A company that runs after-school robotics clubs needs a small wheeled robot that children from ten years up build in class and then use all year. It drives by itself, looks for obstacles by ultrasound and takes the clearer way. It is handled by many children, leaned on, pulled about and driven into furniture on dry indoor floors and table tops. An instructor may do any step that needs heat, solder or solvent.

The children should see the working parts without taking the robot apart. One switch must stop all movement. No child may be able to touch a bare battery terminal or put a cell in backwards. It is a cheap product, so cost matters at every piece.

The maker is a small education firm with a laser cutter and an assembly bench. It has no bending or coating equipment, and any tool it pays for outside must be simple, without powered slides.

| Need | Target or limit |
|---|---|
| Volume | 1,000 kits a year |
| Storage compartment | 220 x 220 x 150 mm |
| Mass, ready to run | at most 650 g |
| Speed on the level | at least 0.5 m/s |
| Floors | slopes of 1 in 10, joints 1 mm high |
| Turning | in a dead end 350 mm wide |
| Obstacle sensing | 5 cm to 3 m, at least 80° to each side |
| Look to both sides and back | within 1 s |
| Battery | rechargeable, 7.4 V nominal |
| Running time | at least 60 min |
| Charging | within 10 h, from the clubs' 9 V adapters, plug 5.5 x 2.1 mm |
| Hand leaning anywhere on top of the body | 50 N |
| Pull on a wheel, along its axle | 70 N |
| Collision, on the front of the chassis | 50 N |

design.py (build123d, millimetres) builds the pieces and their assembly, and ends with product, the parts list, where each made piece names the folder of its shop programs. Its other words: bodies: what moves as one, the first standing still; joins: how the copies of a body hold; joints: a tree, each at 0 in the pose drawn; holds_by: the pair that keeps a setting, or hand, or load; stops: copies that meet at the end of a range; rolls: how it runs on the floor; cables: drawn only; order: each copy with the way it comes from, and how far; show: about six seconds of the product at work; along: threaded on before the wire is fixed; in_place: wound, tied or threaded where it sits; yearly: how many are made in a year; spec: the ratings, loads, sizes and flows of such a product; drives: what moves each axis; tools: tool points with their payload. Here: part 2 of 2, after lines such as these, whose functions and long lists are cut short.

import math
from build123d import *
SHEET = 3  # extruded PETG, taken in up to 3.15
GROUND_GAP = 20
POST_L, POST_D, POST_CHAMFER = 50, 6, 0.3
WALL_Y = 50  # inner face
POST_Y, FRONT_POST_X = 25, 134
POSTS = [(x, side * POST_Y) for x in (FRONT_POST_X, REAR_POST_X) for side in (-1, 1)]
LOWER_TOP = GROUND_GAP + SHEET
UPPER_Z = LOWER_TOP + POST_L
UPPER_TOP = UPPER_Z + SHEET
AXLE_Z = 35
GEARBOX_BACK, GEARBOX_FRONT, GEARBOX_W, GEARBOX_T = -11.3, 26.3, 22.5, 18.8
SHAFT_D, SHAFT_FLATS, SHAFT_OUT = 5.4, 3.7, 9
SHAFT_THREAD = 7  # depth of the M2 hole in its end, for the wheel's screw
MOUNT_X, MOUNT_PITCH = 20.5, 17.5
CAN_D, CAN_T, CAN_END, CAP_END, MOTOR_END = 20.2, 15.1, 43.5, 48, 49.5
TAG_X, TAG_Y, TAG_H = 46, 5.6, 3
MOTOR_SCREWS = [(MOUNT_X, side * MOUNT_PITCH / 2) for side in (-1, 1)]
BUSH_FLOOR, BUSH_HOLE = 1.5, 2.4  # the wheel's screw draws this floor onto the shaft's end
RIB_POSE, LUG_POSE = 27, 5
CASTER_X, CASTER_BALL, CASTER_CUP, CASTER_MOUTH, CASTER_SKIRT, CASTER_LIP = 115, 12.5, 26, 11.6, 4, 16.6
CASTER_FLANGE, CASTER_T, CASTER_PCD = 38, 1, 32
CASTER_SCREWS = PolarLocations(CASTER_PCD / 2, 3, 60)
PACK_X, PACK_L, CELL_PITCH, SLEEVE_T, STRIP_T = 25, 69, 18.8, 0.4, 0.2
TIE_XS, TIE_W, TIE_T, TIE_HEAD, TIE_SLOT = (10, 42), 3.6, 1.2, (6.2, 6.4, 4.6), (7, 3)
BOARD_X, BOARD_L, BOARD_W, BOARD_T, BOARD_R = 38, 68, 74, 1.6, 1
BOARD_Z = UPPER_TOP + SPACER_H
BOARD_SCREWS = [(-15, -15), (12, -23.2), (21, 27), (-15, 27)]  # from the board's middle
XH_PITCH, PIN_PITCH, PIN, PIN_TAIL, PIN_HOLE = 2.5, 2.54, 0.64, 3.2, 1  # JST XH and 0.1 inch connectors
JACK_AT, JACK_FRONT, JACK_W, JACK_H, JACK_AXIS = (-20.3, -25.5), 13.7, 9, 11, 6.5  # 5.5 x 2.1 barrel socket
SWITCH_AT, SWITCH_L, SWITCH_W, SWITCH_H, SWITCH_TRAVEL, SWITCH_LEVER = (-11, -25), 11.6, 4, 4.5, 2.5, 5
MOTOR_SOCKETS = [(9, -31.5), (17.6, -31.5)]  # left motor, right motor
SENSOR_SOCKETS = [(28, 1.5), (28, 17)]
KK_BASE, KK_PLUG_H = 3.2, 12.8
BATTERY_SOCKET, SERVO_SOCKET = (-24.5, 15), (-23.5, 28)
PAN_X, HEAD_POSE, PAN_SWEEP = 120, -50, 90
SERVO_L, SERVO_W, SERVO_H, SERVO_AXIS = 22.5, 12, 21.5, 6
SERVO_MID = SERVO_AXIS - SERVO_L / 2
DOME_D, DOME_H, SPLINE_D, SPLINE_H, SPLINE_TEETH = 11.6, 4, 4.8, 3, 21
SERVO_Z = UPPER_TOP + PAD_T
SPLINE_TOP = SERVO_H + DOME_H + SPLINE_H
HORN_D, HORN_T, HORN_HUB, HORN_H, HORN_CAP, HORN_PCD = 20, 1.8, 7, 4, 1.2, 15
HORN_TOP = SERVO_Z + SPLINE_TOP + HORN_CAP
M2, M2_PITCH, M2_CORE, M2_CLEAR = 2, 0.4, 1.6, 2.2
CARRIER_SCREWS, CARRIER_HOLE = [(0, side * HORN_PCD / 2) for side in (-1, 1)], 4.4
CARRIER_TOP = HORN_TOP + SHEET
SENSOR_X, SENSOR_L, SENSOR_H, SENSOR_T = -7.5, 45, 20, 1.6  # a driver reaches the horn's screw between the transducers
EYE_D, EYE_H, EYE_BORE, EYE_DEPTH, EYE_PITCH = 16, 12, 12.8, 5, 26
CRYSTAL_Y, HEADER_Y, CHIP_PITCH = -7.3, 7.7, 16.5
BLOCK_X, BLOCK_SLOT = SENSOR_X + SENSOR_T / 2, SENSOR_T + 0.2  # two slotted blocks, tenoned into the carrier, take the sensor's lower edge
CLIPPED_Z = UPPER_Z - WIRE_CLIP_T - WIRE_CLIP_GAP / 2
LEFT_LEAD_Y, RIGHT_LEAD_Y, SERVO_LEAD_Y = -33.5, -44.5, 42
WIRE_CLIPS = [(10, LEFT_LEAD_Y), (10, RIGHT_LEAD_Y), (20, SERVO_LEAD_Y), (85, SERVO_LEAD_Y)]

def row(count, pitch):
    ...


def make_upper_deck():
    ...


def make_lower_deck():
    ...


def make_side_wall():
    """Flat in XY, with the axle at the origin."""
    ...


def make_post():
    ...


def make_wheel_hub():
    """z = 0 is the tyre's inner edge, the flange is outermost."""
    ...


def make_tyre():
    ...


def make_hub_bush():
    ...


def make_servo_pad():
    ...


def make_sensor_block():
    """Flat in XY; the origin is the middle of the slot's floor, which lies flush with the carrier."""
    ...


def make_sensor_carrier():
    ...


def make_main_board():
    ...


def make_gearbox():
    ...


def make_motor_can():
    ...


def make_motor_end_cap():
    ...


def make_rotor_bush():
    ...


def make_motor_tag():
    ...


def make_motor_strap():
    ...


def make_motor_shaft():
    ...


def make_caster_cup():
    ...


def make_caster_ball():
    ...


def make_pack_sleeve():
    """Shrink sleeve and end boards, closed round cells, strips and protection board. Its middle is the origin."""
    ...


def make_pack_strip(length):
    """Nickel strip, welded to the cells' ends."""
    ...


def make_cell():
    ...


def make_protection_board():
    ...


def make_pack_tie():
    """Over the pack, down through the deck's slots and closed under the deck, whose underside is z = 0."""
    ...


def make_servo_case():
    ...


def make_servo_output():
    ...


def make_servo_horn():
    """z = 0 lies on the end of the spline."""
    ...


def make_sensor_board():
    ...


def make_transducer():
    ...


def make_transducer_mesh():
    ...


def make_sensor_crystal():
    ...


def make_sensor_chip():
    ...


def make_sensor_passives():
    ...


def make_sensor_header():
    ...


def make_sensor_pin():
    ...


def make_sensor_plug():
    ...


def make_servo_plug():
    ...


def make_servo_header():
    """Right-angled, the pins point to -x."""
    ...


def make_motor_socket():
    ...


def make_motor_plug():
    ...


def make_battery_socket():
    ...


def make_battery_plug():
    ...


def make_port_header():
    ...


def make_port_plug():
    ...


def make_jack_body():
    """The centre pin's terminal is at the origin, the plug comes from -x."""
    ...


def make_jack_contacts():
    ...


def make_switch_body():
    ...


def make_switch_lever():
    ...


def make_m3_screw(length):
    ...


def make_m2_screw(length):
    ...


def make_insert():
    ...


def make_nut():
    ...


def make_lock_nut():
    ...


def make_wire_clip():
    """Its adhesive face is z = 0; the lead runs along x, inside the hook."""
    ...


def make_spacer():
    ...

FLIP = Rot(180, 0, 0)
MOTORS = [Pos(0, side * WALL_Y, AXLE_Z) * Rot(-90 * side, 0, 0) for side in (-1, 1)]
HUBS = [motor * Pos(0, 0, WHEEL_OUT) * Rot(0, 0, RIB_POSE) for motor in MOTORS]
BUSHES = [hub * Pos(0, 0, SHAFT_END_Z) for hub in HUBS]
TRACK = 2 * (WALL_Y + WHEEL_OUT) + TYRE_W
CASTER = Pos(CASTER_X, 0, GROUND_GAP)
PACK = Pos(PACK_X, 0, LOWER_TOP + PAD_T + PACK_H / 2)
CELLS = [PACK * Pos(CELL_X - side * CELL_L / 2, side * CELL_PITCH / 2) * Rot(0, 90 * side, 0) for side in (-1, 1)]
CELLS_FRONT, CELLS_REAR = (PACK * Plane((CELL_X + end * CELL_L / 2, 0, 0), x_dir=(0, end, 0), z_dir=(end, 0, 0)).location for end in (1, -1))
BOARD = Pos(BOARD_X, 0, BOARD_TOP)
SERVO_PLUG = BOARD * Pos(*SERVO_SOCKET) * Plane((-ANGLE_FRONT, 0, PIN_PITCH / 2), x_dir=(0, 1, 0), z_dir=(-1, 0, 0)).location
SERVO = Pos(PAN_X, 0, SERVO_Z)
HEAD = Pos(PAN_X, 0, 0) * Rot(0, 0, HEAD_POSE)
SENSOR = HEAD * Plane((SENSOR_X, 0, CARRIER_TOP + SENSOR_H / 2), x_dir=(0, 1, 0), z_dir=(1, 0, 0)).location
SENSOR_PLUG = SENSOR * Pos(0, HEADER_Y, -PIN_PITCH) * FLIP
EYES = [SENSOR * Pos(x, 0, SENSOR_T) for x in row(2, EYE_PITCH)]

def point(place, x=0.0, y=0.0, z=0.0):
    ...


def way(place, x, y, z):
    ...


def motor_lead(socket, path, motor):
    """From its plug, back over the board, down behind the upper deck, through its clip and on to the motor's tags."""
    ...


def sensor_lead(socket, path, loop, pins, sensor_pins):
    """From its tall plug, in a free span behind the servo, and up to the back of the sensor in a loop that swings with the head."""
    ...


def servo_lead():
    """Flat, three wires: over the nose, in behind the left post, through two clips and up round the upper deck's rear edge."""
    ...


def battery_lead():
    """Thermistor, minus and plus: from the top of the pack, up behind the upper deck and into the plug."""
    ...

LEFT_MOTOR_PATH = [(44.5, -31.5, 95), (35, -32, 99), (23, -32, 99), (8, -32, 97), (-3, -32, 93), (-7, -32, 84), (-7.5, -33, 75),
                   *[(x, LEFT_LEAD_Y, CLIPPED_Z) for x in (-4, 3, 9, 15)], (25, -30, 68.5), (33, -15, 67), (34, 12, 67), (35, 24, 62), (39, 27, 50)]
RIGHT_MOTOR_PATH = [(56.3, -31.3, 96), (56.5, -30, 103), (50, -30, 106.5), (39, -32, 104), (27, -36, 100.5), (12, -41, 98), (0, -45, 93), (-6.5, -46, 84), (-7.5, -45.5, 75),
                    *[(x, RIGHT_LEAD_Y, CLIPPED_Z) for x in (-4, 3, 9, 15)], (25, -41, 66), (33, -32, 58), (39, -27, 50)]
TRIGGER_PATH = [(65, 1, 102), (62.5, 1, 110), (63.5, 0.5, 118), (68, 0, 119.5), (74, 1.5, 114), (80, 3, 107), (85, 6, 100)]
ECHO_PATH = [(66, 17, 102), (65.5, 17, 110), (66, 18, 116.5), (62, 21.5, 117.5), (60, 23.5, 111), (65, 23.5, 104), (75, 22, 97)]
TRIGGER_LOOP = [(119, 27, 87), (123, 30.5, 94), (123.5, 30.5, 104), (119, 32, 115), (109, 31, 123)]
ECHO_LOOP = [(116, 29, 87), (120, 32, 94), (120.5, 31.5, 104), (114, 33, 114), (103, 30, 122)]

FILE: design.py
SERVO_LEAD_RUN = [*[(x, SERVO_LEAD_Y, CLIPPED_Z) for x in (95, 70, 35, 20, 12)], (-4, 35, 69), (-13, 30, 71.5), (-13, 28.5, 77)]


def copies(name, *numbers):
    return [f"{name}-{n}" for n in numbers]


def motor_copies(n):
    return [f"{name}-{n}" for name in ("Gearbox", "Motor can", "Motor end cap", "Rotor bush", "Motor strap", "Motor shaft")] + copies("Motor tag", 2 * n - 1, 2 * n)


def wheel_copies(n):
    return [f"{name}-{n}" for name in ("Motor shaft", "Hub bush", "Wheel hub", "Tyre", "Wheel screw")]


def put(names, heading=None, travel=30):
    names = [names] if isinstance(names, str) else names
    return {"put": names, "from": [round(v, 4) for v in Vector(heading)], "travel": travel} if heading else {"put": names}


def wall_steps(n, side):
    return [{"group": f"side {n}", "steps": [put(f"Side wall-{n}"), put(motor_copies(n), (0, -side, 0), 15), put(copies("Motor screw", 2 * n - 1, 2 * n), (0, side, 0)),
                                             put(copies("Motor nut", 2 * n - 1, 2 * n), (0, -side, 0), 10)]},
            put(f"@side {n}", ABOVE, 60)]


def wheel_steps(n, side):
    return [{"group": f"wheel {n}", "steps": [put(f"Hub bush-{n}"), put(f"Wheel hub-{n}", (0, -side, 0), 40), put(f"Tyre-{n}", (0, -side, 0), 50)]},
            put(f"@wheel {n}", (0, side, 0)), put(f"Wheel screw-{n}", (0, side, 0), 45)]


ABOVE, BELOW, BEHIND = (0, 0, 1), (0, 0, -1), (-1, 0, 0)
SENSOR_COPIES = ["Sensor board-1", "Sensor crystal-1", "Sensor header-1", *copies("Transducer", 1, 2), *copies("Transducer mesh", 1, 2),
                 *copies("Sensor chip", 1, 2, 3), *copies("Sensor passives", 1, 2), *copies("Sensor pin", 1, 2, 3, 4)]
PACK_COPIES = ["Pack sleeve-1", *copies("Cell", 1, 2), "Pack link-1", *copies("Pack tab", 1, 2), "Protection board-1"]
SOCKET_COPIES = [*copies("Motor socket", 1, 2), *copies("Port header", 1, 2), "Battery socket-1", "Servo header-1"]
PLUG_COPIES = [*copies("Motor plug", 1, 2), *copies("Port plug", 1, 2), "Battery plug-1", "Servo plug-1"]
GEAR_MOTOR = "BO gear motor, straight, 1:48, 3-6 V, 200 rpm, 0.08 N m and 1 A stalled, single double-D steel shaft, tapped M2 x 7 in its end"
MICRO_SERVO = "hobby servo SG90 micro 9 g, plastic gears, 4.8-6 V, 0.15 N m"
RANGER = "ultrasonic distance sensor HC-SR04, 5 V 15 mA"
BALL_CASTER = "ball castor 12.5, 20 high, flat flange 38 with 3 holes"
BATTERY_PACK = ("lithium-ion battery pack 2 x 18650 in series, 7.4 V 2 Ah, 69 x 38 x 19, welded and sleeved, with 10 k thermistor "
                "and protection board (balancing; cut-off at 4.25 V and 3 V a cell and at 4 A)")
BARREL_JACK = "DC-005 barrel jack 5.5 x 2.1, 24 V 2.5 A"
SLIDE_SWITCH = "slide switch SPDT, 11.6 x 4, 2.5 mm travel, 30 V 0.2 A"
YELLOW = "#ffb000 plastic"


def bought(name, material, finish, grams, **more):
    return {"bought": name, "material": material, "finish": finish, "grams": grams, **more}


if __name__ == "__main__":
    wall, post, hub, tyre, bush = make_side_wall(), make_post(), make_wheel_hub(), make_tyre(), make_hub_bush()
    gearbox, can, cap, tag, strap, shaft = make_gearbox(), make_motor_can(), make_motor_end_cap(), make_motor_tag(), make_motor_strap(), make_motor_shaft()
    rotor_bush, cell, tab, tie, pad = make_rotor_bush(), make_cell(), make_pack_strip(6), make_pack_tie(), make_servo_pad()
    screw_4, screw_10, screw_12, screw_30 = (make_m3_screw(length) for length in (4, 10, 12, 30))
    wheel_screw, small_screw, nut, lock_nut, insert = make_m2_screw(8), make_m2_screw(5), make_nut(), make_lock_nut(), make_insert()
    block, clip, spacer = make_sensor_block(), make_wire_clip(), make_spacer()
    eye, mesh, chip, passives, pin = make_transducer(), make_transducer_mesh(), make_sensor_chip(), make_sensor_passives(), make_sensor_pin()
    motor_socket, motor_plug, port_header, port_plug = make_motor_socket(), make_motor_plug(), make_port_header(), make_port_plug()
    assembly = Compound(children=[
        Pos(0, 0, GROUND_GAP) * make_lower_deck(),  # Lower deck-1
        Pos(0, 0, UPPER_Z) * make_upper_deck(),  # Upper deck-1
        *[Pos(0, y, AXLE_Z) * Rot(90, 0, 0) * wall for y in (-WALL_Y, WALL_Y + SHEET)],  # Side wall
        *[Pos(x, y, LOWER_TOP) * post for x, y in POSTS],  # Post
        *[Pos(x, y, GROUND_GAP) * FLIP * screw_10 for x, y in POSTS],  # Post screw
        *[Pos(x, y, UPPER_TOP) * screw_10 for x, y in POSTS],  # Post screw
        *[motor * gearbox for motor in MOTORS],  # Gearbox
        *[motor * can for motor in MOTORS],  # Motor can
        *[motor * cap for motor in MOTORS],  # Motor end cap
        *[motor * rotor_bush for motor in MOTORS],  # Rotor bush
        *[motor * Pos(TAG_X, y, -(GEARBOX_T + CAN_T) / 2) * tag for motor in MOTORS for y in (-TAG_Y, TAG_Y)],  # Motor tag
        *[motor * strap for motor in MOTORS],  # Motor strap
        *[motor * Rot(0, 0, RIB_POSE) * shaft for motor in MOTORS],  # Motor shaft
        *[motor * Pos(x, y, SHEET) * screw_30 for motor in MOTORS for x, y in MOTOR_SCREWS],  # Motor screw
        *[motor * Pos(x, y, -GEARBOX_T) * FLIP * lock_nut for motor in MOTORS for x, y in MOTOR_SCREWS],  # Motor nut
        *[place * bush for place in BUSHES],  # Hub bush
        *[place * Pos(0, 0, BUSH_FLOOR) * wheel_screw for place in BUSHES],  # Wheel screw
        *[place * hub for place in HUBS],  # Wheel hub
        *[Pos(0, side * TRACK / 2, AXLE_Z) * Rot(90, 0, 0) * Rot(0, 0, LUG_POSE) * tyre for side in (-1, 1)],  # Tyre
        CASTER * make_caster_cup(),  # Caster cup-1
        Pos(CASTER_X, 0, CASTER_BALL / 2) * make_caster_ball(),  # Caster ball-1
        *[CASTER * place * Pos(0, 0, SHEET) * insert for place in CASTER_SCREWS],  # Caster insert
        *[CASTER * place * Pos(0, 0, -CASTER_T) * FLIP * screw_4 for place in CASTER_SCREWS],  # Caster screw
        PACK * make_pack_sleeve(),  # Pack sleeve-1
        *[place * cell for place in CELLS],  # Cell
        CELLS_FRONT * make_pack_strip(CELL_PITCH + 6),  # Pack link-1
        *[CELLS_REAR * Pos(x, 0) * tab for x in row(2, -CELL_PITCH)],  # Pack tab
        CELLS_REAR * Pos(0, 0, STRIP_T) * make_protection_board(),  # Protection board-1
        *[Pos(x, 0, LOWER_TOP) * pad for x in TIE_XS],  # Pack pad
        *[Pos(x, 0, GROUND_GAP) * tie for x in TIE_XS],  # Pack tie
        *[Pos(x, y, UPPER_Z) * clip for x, y in WIRE_CLIPS],  # Wire clip
        Pos(BOARD_X, 0, BOARD_Z) * make_main_board(),  # Main board-1
        *[Pos(BOARD_X + x, y, UPPER_TOP) * spacer for x, y in BOARD_SCREWS],  # Board spacer
        *[BOARD * Pos(x, y) * screw_12 for x, y in BOARD_SCREWS],  # Board screw
        *[Pos(BOARD_X + x, y, UPPER_Z) * FLIP * nut for x, y in BOARD_SCREWS],  # Board nut
        BOARD * Pos(*JACK_AT) * make_jack_body(),  # Jack body-1
        BOARD * Pos(*JACK_AT) * make_jack_contacts(),  # Jack contacts-1
        BOARD * Pos(*SWITCH_AT) * make_switch_body(),  # Switch body-1
        BOARD * Pos(*SWITCH_AT) * Pos(-SWITCH_TRAVEL / 2, 0) * make_switch_lever(),  # Switch lever-1
        *[BOARD * Pos(*at) * motor_socket for at in MOTOR_SOCKETS],  # Motor socket
        *[BOARD * Pos(*at) * motor_plug for at in MOTOR_SOCKETS],  # Motor plug
        *[BOARD * Pos(*at) * port_header for at in SENSOR_SOCKETS],  # Port header
        *[BOARD * Pos(*at, KK_BASE) * port_plug for at in SENSOR_SOCKETS],  # Port plug
        BOARD * Pos(*BATTERY_SOCKET) * make_battery_socket(),  # Battery socket-1
        BOARD * Pos(*BATTERY_SOCKET) * make_battery_plug(),  # Battery plug-1
        BOARD * Pos(*SERVO_SOCKET) * make_servo_header(),  # Servo header-1
        SERVO_PLUG * make_servo_plug(),  # Servo plug-1
        Pos(PAN_X + SERVO_MID, 0, UPPER_TOP) * pad,  # Servo pad-1
        SERVO * make_servo_case(),  # Servo case-1
        HEAD * Pos(0, 0, SERVO_Z + SPLINE_TOP) * make_servo_output(),  # Servo output-1
        HEAD * Pos(0, 0, SERVO_Z + SPLINE_TOP) * make_servo_horn(),  # Servo horn-1
        HEAD * Pos(0, 0, HORN_TOP) * small_screw,  # Horn screw-1
        HEAD * Pos(0, 0, HORN_TOP) * make_sensor_carrier(),  # Sensor carrier-1
        *[HEAD * Pos(x, y, HORN_TOP - HORN_T) * FLIP * small_screw for x, y in CARRIER_SCREWS],  # Carrier screw
        *[HEAD * Pos(BLOCK_X, y + SHEET / 2, CARRIER_TOP) * Rot(90, 0, 0) * block for y in row(2, EYE_PITCH)],  # Sensor block
        SENSOR * make_sensor_board(),  # Sensor board-1
        *[place * eye for place in EYES],  # Transducer
        *[place * Pos(0, 0, EYE_H - EYE_DEPTH) * mesh for place in EYES],  # Transducer mesh
        SENSOR * Pos(0, CRYSTAL_Y, SENSOR_T) * make_sensor_crystal(),  # Sensor crystal-1
        *[SENSOR * Pos(x, 0) * chip for x in row(3, CHIP_PITCH)],  # Sensor chip
        *[SENSOR * Pos(x, 0) * passives for x in row(2, CHIP_PITCH)],  # Sensor passives
        SENSOR * Pos(0, HEADER_Y) * make_sensor_header(),  # Sensor header-1
        *[SENSOR * Pos(x, HEADER_Y) * pin for x in row(4, PIN_PITCH)],  # Sensor pin
        SENSOR_PLUG * make_sensor_plug(),  # Sensor plug-1
    ])

product = {
    "name": "Ultrasonic robot kit",
    "yearly": 1000,
    "pieces": {
        "Lower deck": {"folder": "lower_deck", "material": "PETG", "finish": YELLOW},
        "Upper deck": {"folder": "upper_deck", "material": "PETG", "finish": YELLOW},
        "Side wall": {"folder": "side_wall", "material": "PETG", "finish": YELLOW},
        "Post": {"folder": "post", "material": "free-cutting steel 11SMnPb30", "finish": "zinc steel"},
        "Wheel hub": {"folder": "wheel_hub", "material": "PP", "finish": "white plastic"},
        "Tyre": {"folder": "tyre", "material": "rubber NR", "finish": "black rubber"},
        "Hub bush": {"folder": "hub_bush", "material": "aluminium 6061-T6", "finish": "aluminium"},
        "Main board": {"folder": "main_board", "material": "FR4", "finish": "#4f8a3c plastic"},
        "Servo pad": {"folder": "servo_pad", "material": "foam", "finish": "white plastic"},  # double-sided foam tape
        "Pack pad": {"folder": "servo_pad", "material": "foam", "finish": "white plastic"},  # the same tape, from the same die
        "Sensor block": {"folder": "sensor_block", "material": "PETG", "finish": "white plastic"},
        "Sensor carrier": {"folder": "sensor_carrier", "material": "PETG", "finish": "white plastic"},
        "Gearbox": bought(GEAR_MOTOR, "abs", "#f0d040 plastic", 11),
        "Motor can": bought(GEAR_MOTOR, "zinc steel", "zinc steel", 15.5),
        "Motor end cap": bought(GEAR_MOTOR, "nylon", "white plastic", 1.3),
        "Rotor bush": bought(GEAR_MOTOR, "sintered iron", "blackened steel", 0.15),
        "Motor tag": bought(GEAR_MOTOR, "brass", "brass", 0.03),
        "Motor strap": bought(GEAR_MOTOR, "pc", "clear", 0.4, flexible=True),
        "Motor shaft": bought(GEAR_MOTOR, "steel", "steel", 4.1, threads=[{"male": False, "d": M2, "pitch": M2_PITCH, "from": [0, 0, SHAFT_OUT], "to": [0, 0, SHAFT_OUT - SHAFT_THREAD]}]),
        "Caster cup": bought(BALL_CASTER, "zinc steel", "zinc steel", 17),
        "Caster ball": bought(BALL_CASTER, "bearing steel", "steel", 8),
        "Pack sleeve": bought(BATTERY_PACK, "pvc", "#2f6fc0 plastic", 4),
        "Cell": bought(BATTERY_PACK, "steel", "#3c9a5f plastic", 45),
        "Pack link": bought(BATTERY_PACK, "nickel", "nickel", 0.26),
        "Pack tab": bought(BATTERY_PACK, "nickel", "nickel", 0.06),
        "Protection board": bought(BATTERY_PACK, "FR4", "#1f6b3a plastic", 1.5),
        "Pack tie": bought("cable tie 3.6 x 200, nylon, 180 N", "pa66", "white plastic", 0.7, flexible=True),
        "Wire clip": bought("self-adhesive wire clip 10 x 10, for leads to 2.5", "nylon", "white plastic", 0.25),
        "Servo case": bought(MICRO_SERVO, "pc", "#1f23b0 plastic", 8.3),
        "Servo output": bought(MICRO_SERVO, "pom", "white plastic", 0.3, threads=[{"male": False, "d": M2, "pitch": M2_PITCH, "from": [0, 0, 0], "to": [0, 0, -5]}]),
        "Servo horn": bought("round servo horn 20, 21-tooth spline, 4 holes 2.2 on a circle of 15", "nylon", "white plastic", 0.7),
        "Sensor board": bought(RANGER, "FR4", "#0b46a8 plastic", 2.8),
        "Transducer": bought(RANGER, "aluminium", "aluminium", 2),
        "Transducer mesh": bought(RANGER, "abs", "black plastic", 0.15),
        "Sensor crystal": bought(RANGER, "steel", "nickel", 0.5),
        "Sensor chip": bought(RANGER, "epoxy", "black plastic", 0.13),
        "Sensor passives": bought(RANGER, "ceramic", "#b9a488 plastic", 0.03),
        "Sensor header": bought(RANGER, "pbt", "black plastic", 0.1),
        "Sensor pin": bought(RANGER, "brass, tinned", "nickel", 0.04),
        "Sensor plug": bought("socket housing 1x4, 2.54 mm pitch, with crimp contacts", "pbt", "black plastic", 0.6),
        "Servo plug": bought("servo lead plug 1x3, 2.54 mm pitch, with crimp contacts", "pbt", "black plastic", 0.45),
        "Servo header": bought("pin header 1x3, 2.54 mm pitch, right angle, 3 A", "pbt", "black plastic", 0.2),
        "Motor socket": bought("JST XH board socket B2B-XH-A, 3 A", "nylon", "white plastic", 0.3),
        "Motor plug": bought("JST XH plug XHP-2 with crimp contacts, 3 A", "nylon", "white plastic", 0.25),
        "Battery socket": bought("JST XH board socket S3B-XH-A, 3 A", "nylon", "white plastic", 0.45),
        "Battery plug": bought("JST XH plug XHP-3 with crimp contacts, 3 A", "nylon", "white plastic", 0.35),
        "Port header": bought("2510 friction-lock board connector, 3 pins, 3 A", "nylon", "#d2ad94 plastic", 0.35),
        "Port plug": bought("2510 plug, 3 ways, with crimp contacts, 3 A", "nylon", "#d2ad94 plastic", 0.5),
        "Jack body": bought(BARREL_JACK, "pbt", "black plastic", 1.2),
        "Jack contacts": bought(BARREL_JACK, "brass, nickel-plated", "nickel", 0.4),
        "Switch body": bought(SLIDE_SWITCH, "phenolic and steel", "#a8734f plastic", 0.5),
        "Switch lever": bought(SLIDE_SWITCH, "pom", "white plastic", 0.05),
        "Board spacer": bought("round spacer M3 x 3, bore 3.2, outside 6, nylon", "nylon", "white plastic", 0.07),
        "Post screw": {"bought": "ISO7045 M3x10"},  # with a dry locking patch, DIN 267-28: liquid locker can crack PETG
        "Board screw": {"bought": "ISO7045 M3x12"},
        "Motor screw": {"bought": "ISO7045 M3x30"},
        "Wheel screw": {"bought": "ISO7045 M2x8"},  # with the same patch
        "Caster screw": {"bought": "ISO7045 M3x4"},  # with the same patch
        "Caster insert": {"bought": "INSERT M3x3"},
        "Horn screw": {"bought": "ISO7045 M2x5"},
        "Carrier screw": {"bought": "ISO7045 M2x5"},
        "Motor nut": {"bought": "ISO10511 M3"},
        "Board nut": {"bought": "ISO4032 M3"},
    },
    "bodies": {
        "frame": ["Lower deck-1"],
        "right wheel": wheel_copies(1),
        "left wheel": wheel_copies(2),
        "caster ball": ["Caster ball-1"],
        "head": ["Servo output-1", "Servo horn-1", "Horn screw-1", "Sensor carrier-1", *copies("Carrier screw", 1, 2),
                 *copies("Sensor block", 1, 2), *SENSOR_COPIES, "Sensor plug-1"],
        "switch lever": ["Switch lever-1"],
    },
    "joins": [
        *[[f"Wheel hub-{n}", f"Hub bush-{n}", "overmould"] for n in (1, 2)],
        *[[f"Tyre-{n}", f"Wheel hub-{n}", "press"] for n in (1, 2)],
        *[[f"Motor shaft-{n}", f"Wheel hub-{n}", "press"] for n in (1, 2)],
        *[[insert, "Lower deck-1", "press"] for insert in copies("Caster insert", 1, 2, 3)],  # set hot
        # Gap-filling solvent cement for PETG along the foot, tongue and tenons of each wall
        *[[wall, "Lower deck-1", "glue"] for wall in copies("Side wall", 1, 2)],
        # The pads and clips hold by their own adhesive
        ["Servo pad-1", "Upper deck-1", "glue"], ["Servo case-1", "Servo pad-1", "glue"],
        *[[pad, other, "glue"] for pad in copies("Pack pad", 1, 2) for other in ("Lower deck-1", "Pack sleeve-1")],
        *[[clip, "Upper deck-1", "glue"] for clip in copies("Wire clip", 1, 2, 3, 4)],
        *[[tie, "Pack sleeve-1", "tie"] for tie in copies("Pack tie", 1, 2)],
        # Inside the pack, as its maker joins it
        *[[strip, f"Cell-{n}", "weld"] for n in (1, 2) for strip in ("Pack link-1", f"Pack tab-{n}")],
        *[["Protection board-1", tab, "solder"] for tab in copies("Pack tab", 1, 2)],
        # Tenons and slots place and square the sensor; a bead of hot-melt on each block keeps it down, and peels off to change it
        *[[block, other, "glue"] for block in copies("Sensor block", 1, 2) for other in ("Sensor carrier-1", "Sensor board-1")],
        *[[part, "Main board-1", "solder"] for part in (*SOCKET_COPIES, "Jack contacts-1", "Switch body-1")],
        *[[plug, socket, "press"] for plug, socket in zip(PLUG_COPIES, SOCKET_COPIES)],
        *[["Sensor plug-1", pin, "press"] for pin in copies("Sensor pin", 1, 2, 3, 4)],
        ["Sensor plug-1", "Sensor header-1", "glue"],  # hot-melt, set at the bench: the plug has no key
    ],
    "joints": [
        {"name": "right wheel", "type": "hinge", "on": "frame", "moves": "right wheel", "at": [0, -WALL_Y, AXLE_Z], "axis": [0, 1, 0]},
        {"name": "left wheel", "type": "hinge", "on": "frame", "moves": "left wheel", "at": [0, WALL_Y, AXLE_Z], "axis": [0, 1, 0]},
        # The ball rolls in every direction
        {"name": "caster", "type": "hinge", "on": "frame", "moves": "caster ball", "at": [CASTER_X, 0, CASTER_BALL / 2], "axis": [0, 1, 0]},
        {"name": "pan", "type": "hinge", "on": "frame", "moves": "head", "at": [PAN_X, 0, SERVO_Z + SERVO_H + DOME_H], "axis": [0, 0, 1],
         "range": [-PAN_SWEEP - HEAD_POSE, PAN_SWEEP - HEAD_POSE]},
        {"name": "power", "type": "slide", "on": "frame", "moves": "switch lever", "at": list(point(BOARD, *SWITCH_AT, SWITCH_H)), "axis": [1, 0, 0],
         "range": [0, SWITCH_TRAVEL], "holds_by": ["Switch lever-1", "Switch body-1"]},
    ],
    "stops": [{"joint": "power", "at": end, "between": ["Switch lever-1", "Switch body-1"]} for end in (0, SWITCH_TRAVEL)],
    "drives": [
        # The wheel drives have the gear motor's figures at 6 V; rail and bridge leave it 5.5 to 5.8 V
        {"joint": "right wheel", "by": ["Gearbox-1", "Motor shaft-1"], "rated": 0.02, "peak": 0.08, "speed": 1200},
        {"joint": "left wheel", "by": ["Gearbox-2", "Motor shaft-2"], "rated": 0.02, "peak": 0.08, "speed": 1200},
        {"joint": "pan", "by": ["Servo case-1", "Servo output-1"], "rated": 0.05, "peak": 0.15, "speed": 500},
    ],
    "tools": [{"on": "Sensor board-1", "at": list(point(SENSOR, 0, 0, SENSOR_T + EYE_H)), "payload_kg": 0}],
    "rolls": {"along": [1, 0, 0], "wheels": [["right wheel", "Tyre-1"], ["left wheel", "Tyre-2"], ["caster", "Caster ball-1"]]},
    # Rails
    #   Pack: two 18650 cells in series, 7.4 V (8.4 full), behind the pack's own 4 A cut-off; keyed three-wire lead to the socket BT1, the third wire its thermistor.
    #   Charge: 9 V adapter at the jack J1, through the polarity guard Q2 (0.03 V) to the two-cell charger U5 (BQ24005, 8.4 to 10 V in): 0.5 A to 8.4 V, for 6 hours at most, from 0 to 45 C.
    #   VM: the pack through the 3 A fuse F1 and Q1, which the slide switch turns on; it is the only hard stop and cuts every drive. 2.7 A with all three drives stalled on a low pack.
    #   +6V: 5.9 V from VM through the step-down converter U4 (TPS54302, 3 A); motors and servo, 2.7 A at most.
    #   +5V: from VM through the low-dropout regulator U1 (LT1086); controller U2, the driver's logic and the sensor, 0.05 A, so U1 loses 0.2 W.
    # Loads
    #   Left and right motor, 6 V, 0.16 A idle and 1 A stalled: the two bridges of U3 on +6V; twisted pairs from J3 and J4.
    #     U3 (MX1919, MOSFET bridges of 0.4 ohm) bears 1.5 A a bridge lasting and 3 A peak; it loses 0.1 W at rated torque and 0.7 W with both wheels held.
    #   Servo, 5.9 V, 0.85 A stalled: pulses from U2; its own flat lead to J7.
    #   Sensor, 5 V 15 mA: ground and echo from J6, supply and trigger from J5; two twisted pairs to one four-way plug.
    "cables": [
        *motor_lead(MOTOR_SOCKETS[0], LEFT_MOTOR_PATH, MOTORS[1]),
        *motor_lead(MOTOR_SOCKETS[1], RIGHT_MOTOR_PATH, MOTORS[0]),
        *sensor_lead(SENSOR_SOCKETS[0], TRIGGER_PATH, TRIGGER_LOOP, (PIN_PITCH, 0), row(4, PIN_PITCH)[2:]),
        *sensor_lead(SENSOR_SOCKETS[1], ECHO_PATH, ECHO_LOOP, (-PIN_PITCH, PIN_PITCH), row(4, PIN_PITCH)[:2]),
        *servo_lead(),
        *battery_lead(),
    ],
    "order": [
        put("Lower deck-1"),
        put(copies("Caster insert", 1, 2, 3), ABOVE, 10),
        *wall_steps(1, -1), *wall_steps(2, 1),
        put(["Caster cup-1", "Caster ball-1"], BELOW), put(copies("Caster screw", 1, 2, 3), BELOW),
        put(copies("Pack pad", 1, 2), ABOVE, 60), put(PACK_COPIES, ABOVE, 60), {"put": copies("Pack tie", 1, 2), "in_place": "tied"},
        put(copies("Post", 1, 2, 3, 4), ABOVE, 60), put(copies("Post screw", 1, 2, 3, 4), BELOW),
        {"group": "board", "steps": [put("Main board-1"), put(SOCKET_COPIES, ABOVE, 20), put(["Jack body-1", "Jack contacts-1"], ABOVE, 20), put(["Switch body-1", "Switch lever-1"], ABOVE, 20)]},
        {"group": "top", "steps": [put("Upper deck-1"), put(copies("Wire clip", 1, 2, 3, 4), BELOW, 10), put(copies("Board spacer", 1, 2, 3, 4), ABOVE, 10), put("@board", ABOVE),
                                   put(copies("Board screw", 1, 2, 3, 4), ABOVE), put(copies("Board nut", 1, 2, 3, 4), BELOW, 10),
                                   put("Servo pad-1", ABOVE), put(["Servo case-1", "Servo output-1"], ABOVE)]},
        put("@top", ABOVE, 40), put(copies("Post screw", 5, 6, 7, 8), ABOVE, 40),
        *wheel_steps(1, -1), *wheel_steps(2, 1),
        {"group": "sensor", "steps": [put("Sensor plug-1"), put(SENSOR_COPIES, way(SENSOR_PLUG, 0, 0, -1), 15)]},  # at the bench
        {"group": "head", "steps": [put("Sensor carrier-1"), put("Servo horn-1", BELOW, 15), put(copies("Carrier screw", 1, 2), BELOW, 15),
                                    put(copies("Sensor block", 1, 2), ABOVE, 15), put("@sensor", ABOVE, 15)]},
        put("@head", ABOVE, 15), put("Horn screw-1", ABOVE),
        put(PLUG_COPIES[:4], ABOVE, 20), put(PLUG_COPIES[4:], BEHIND, 20),
    ],
    "show": [
        {"move": {"power": SWITCH_TRAVEL, "pan": -HEAD_POSE}, "seconds": 0.6},
        {"move": {"roll": 220}, "seconds": 1.6},
        {"move": {"pan": PAN_SWEEP - HEAD_POSE}, "seconds": 0.8},
        {"move": {"pan": -PAN_SWEEP - HEAD_POSE}, "seconds": 1.2},
        {"move": {"pan": -HEAD_POSE}, "seconds": 0.6},
        {"move": {"roll": 0}, "seconds": 1.6},
    ],
    "spec": {"grams": 560,
             "volts": 7.4,
             "loads": [{"on": "Upper deck-1", "newtons": 50, "way": [0, 0, -1], "at": [BOARD_X + BOARD_L / 2 + 15, 0, UPPER_TOP]},  # a child's hand
                       {"on": "Side wall-1", "newtons": 70, "way": [0, -1, 0], "at": [MOUNT_X, -WALL_Y, AXLE_Z]},
                       {"on": "Post-1", "newtons": 50, "way": [-1, 0, 0], "at": [FRONT_POST_X + POST_D / 2, -POST_Y, LOWER_TOP + POST_L / 2]}]},  # running into a wall
}
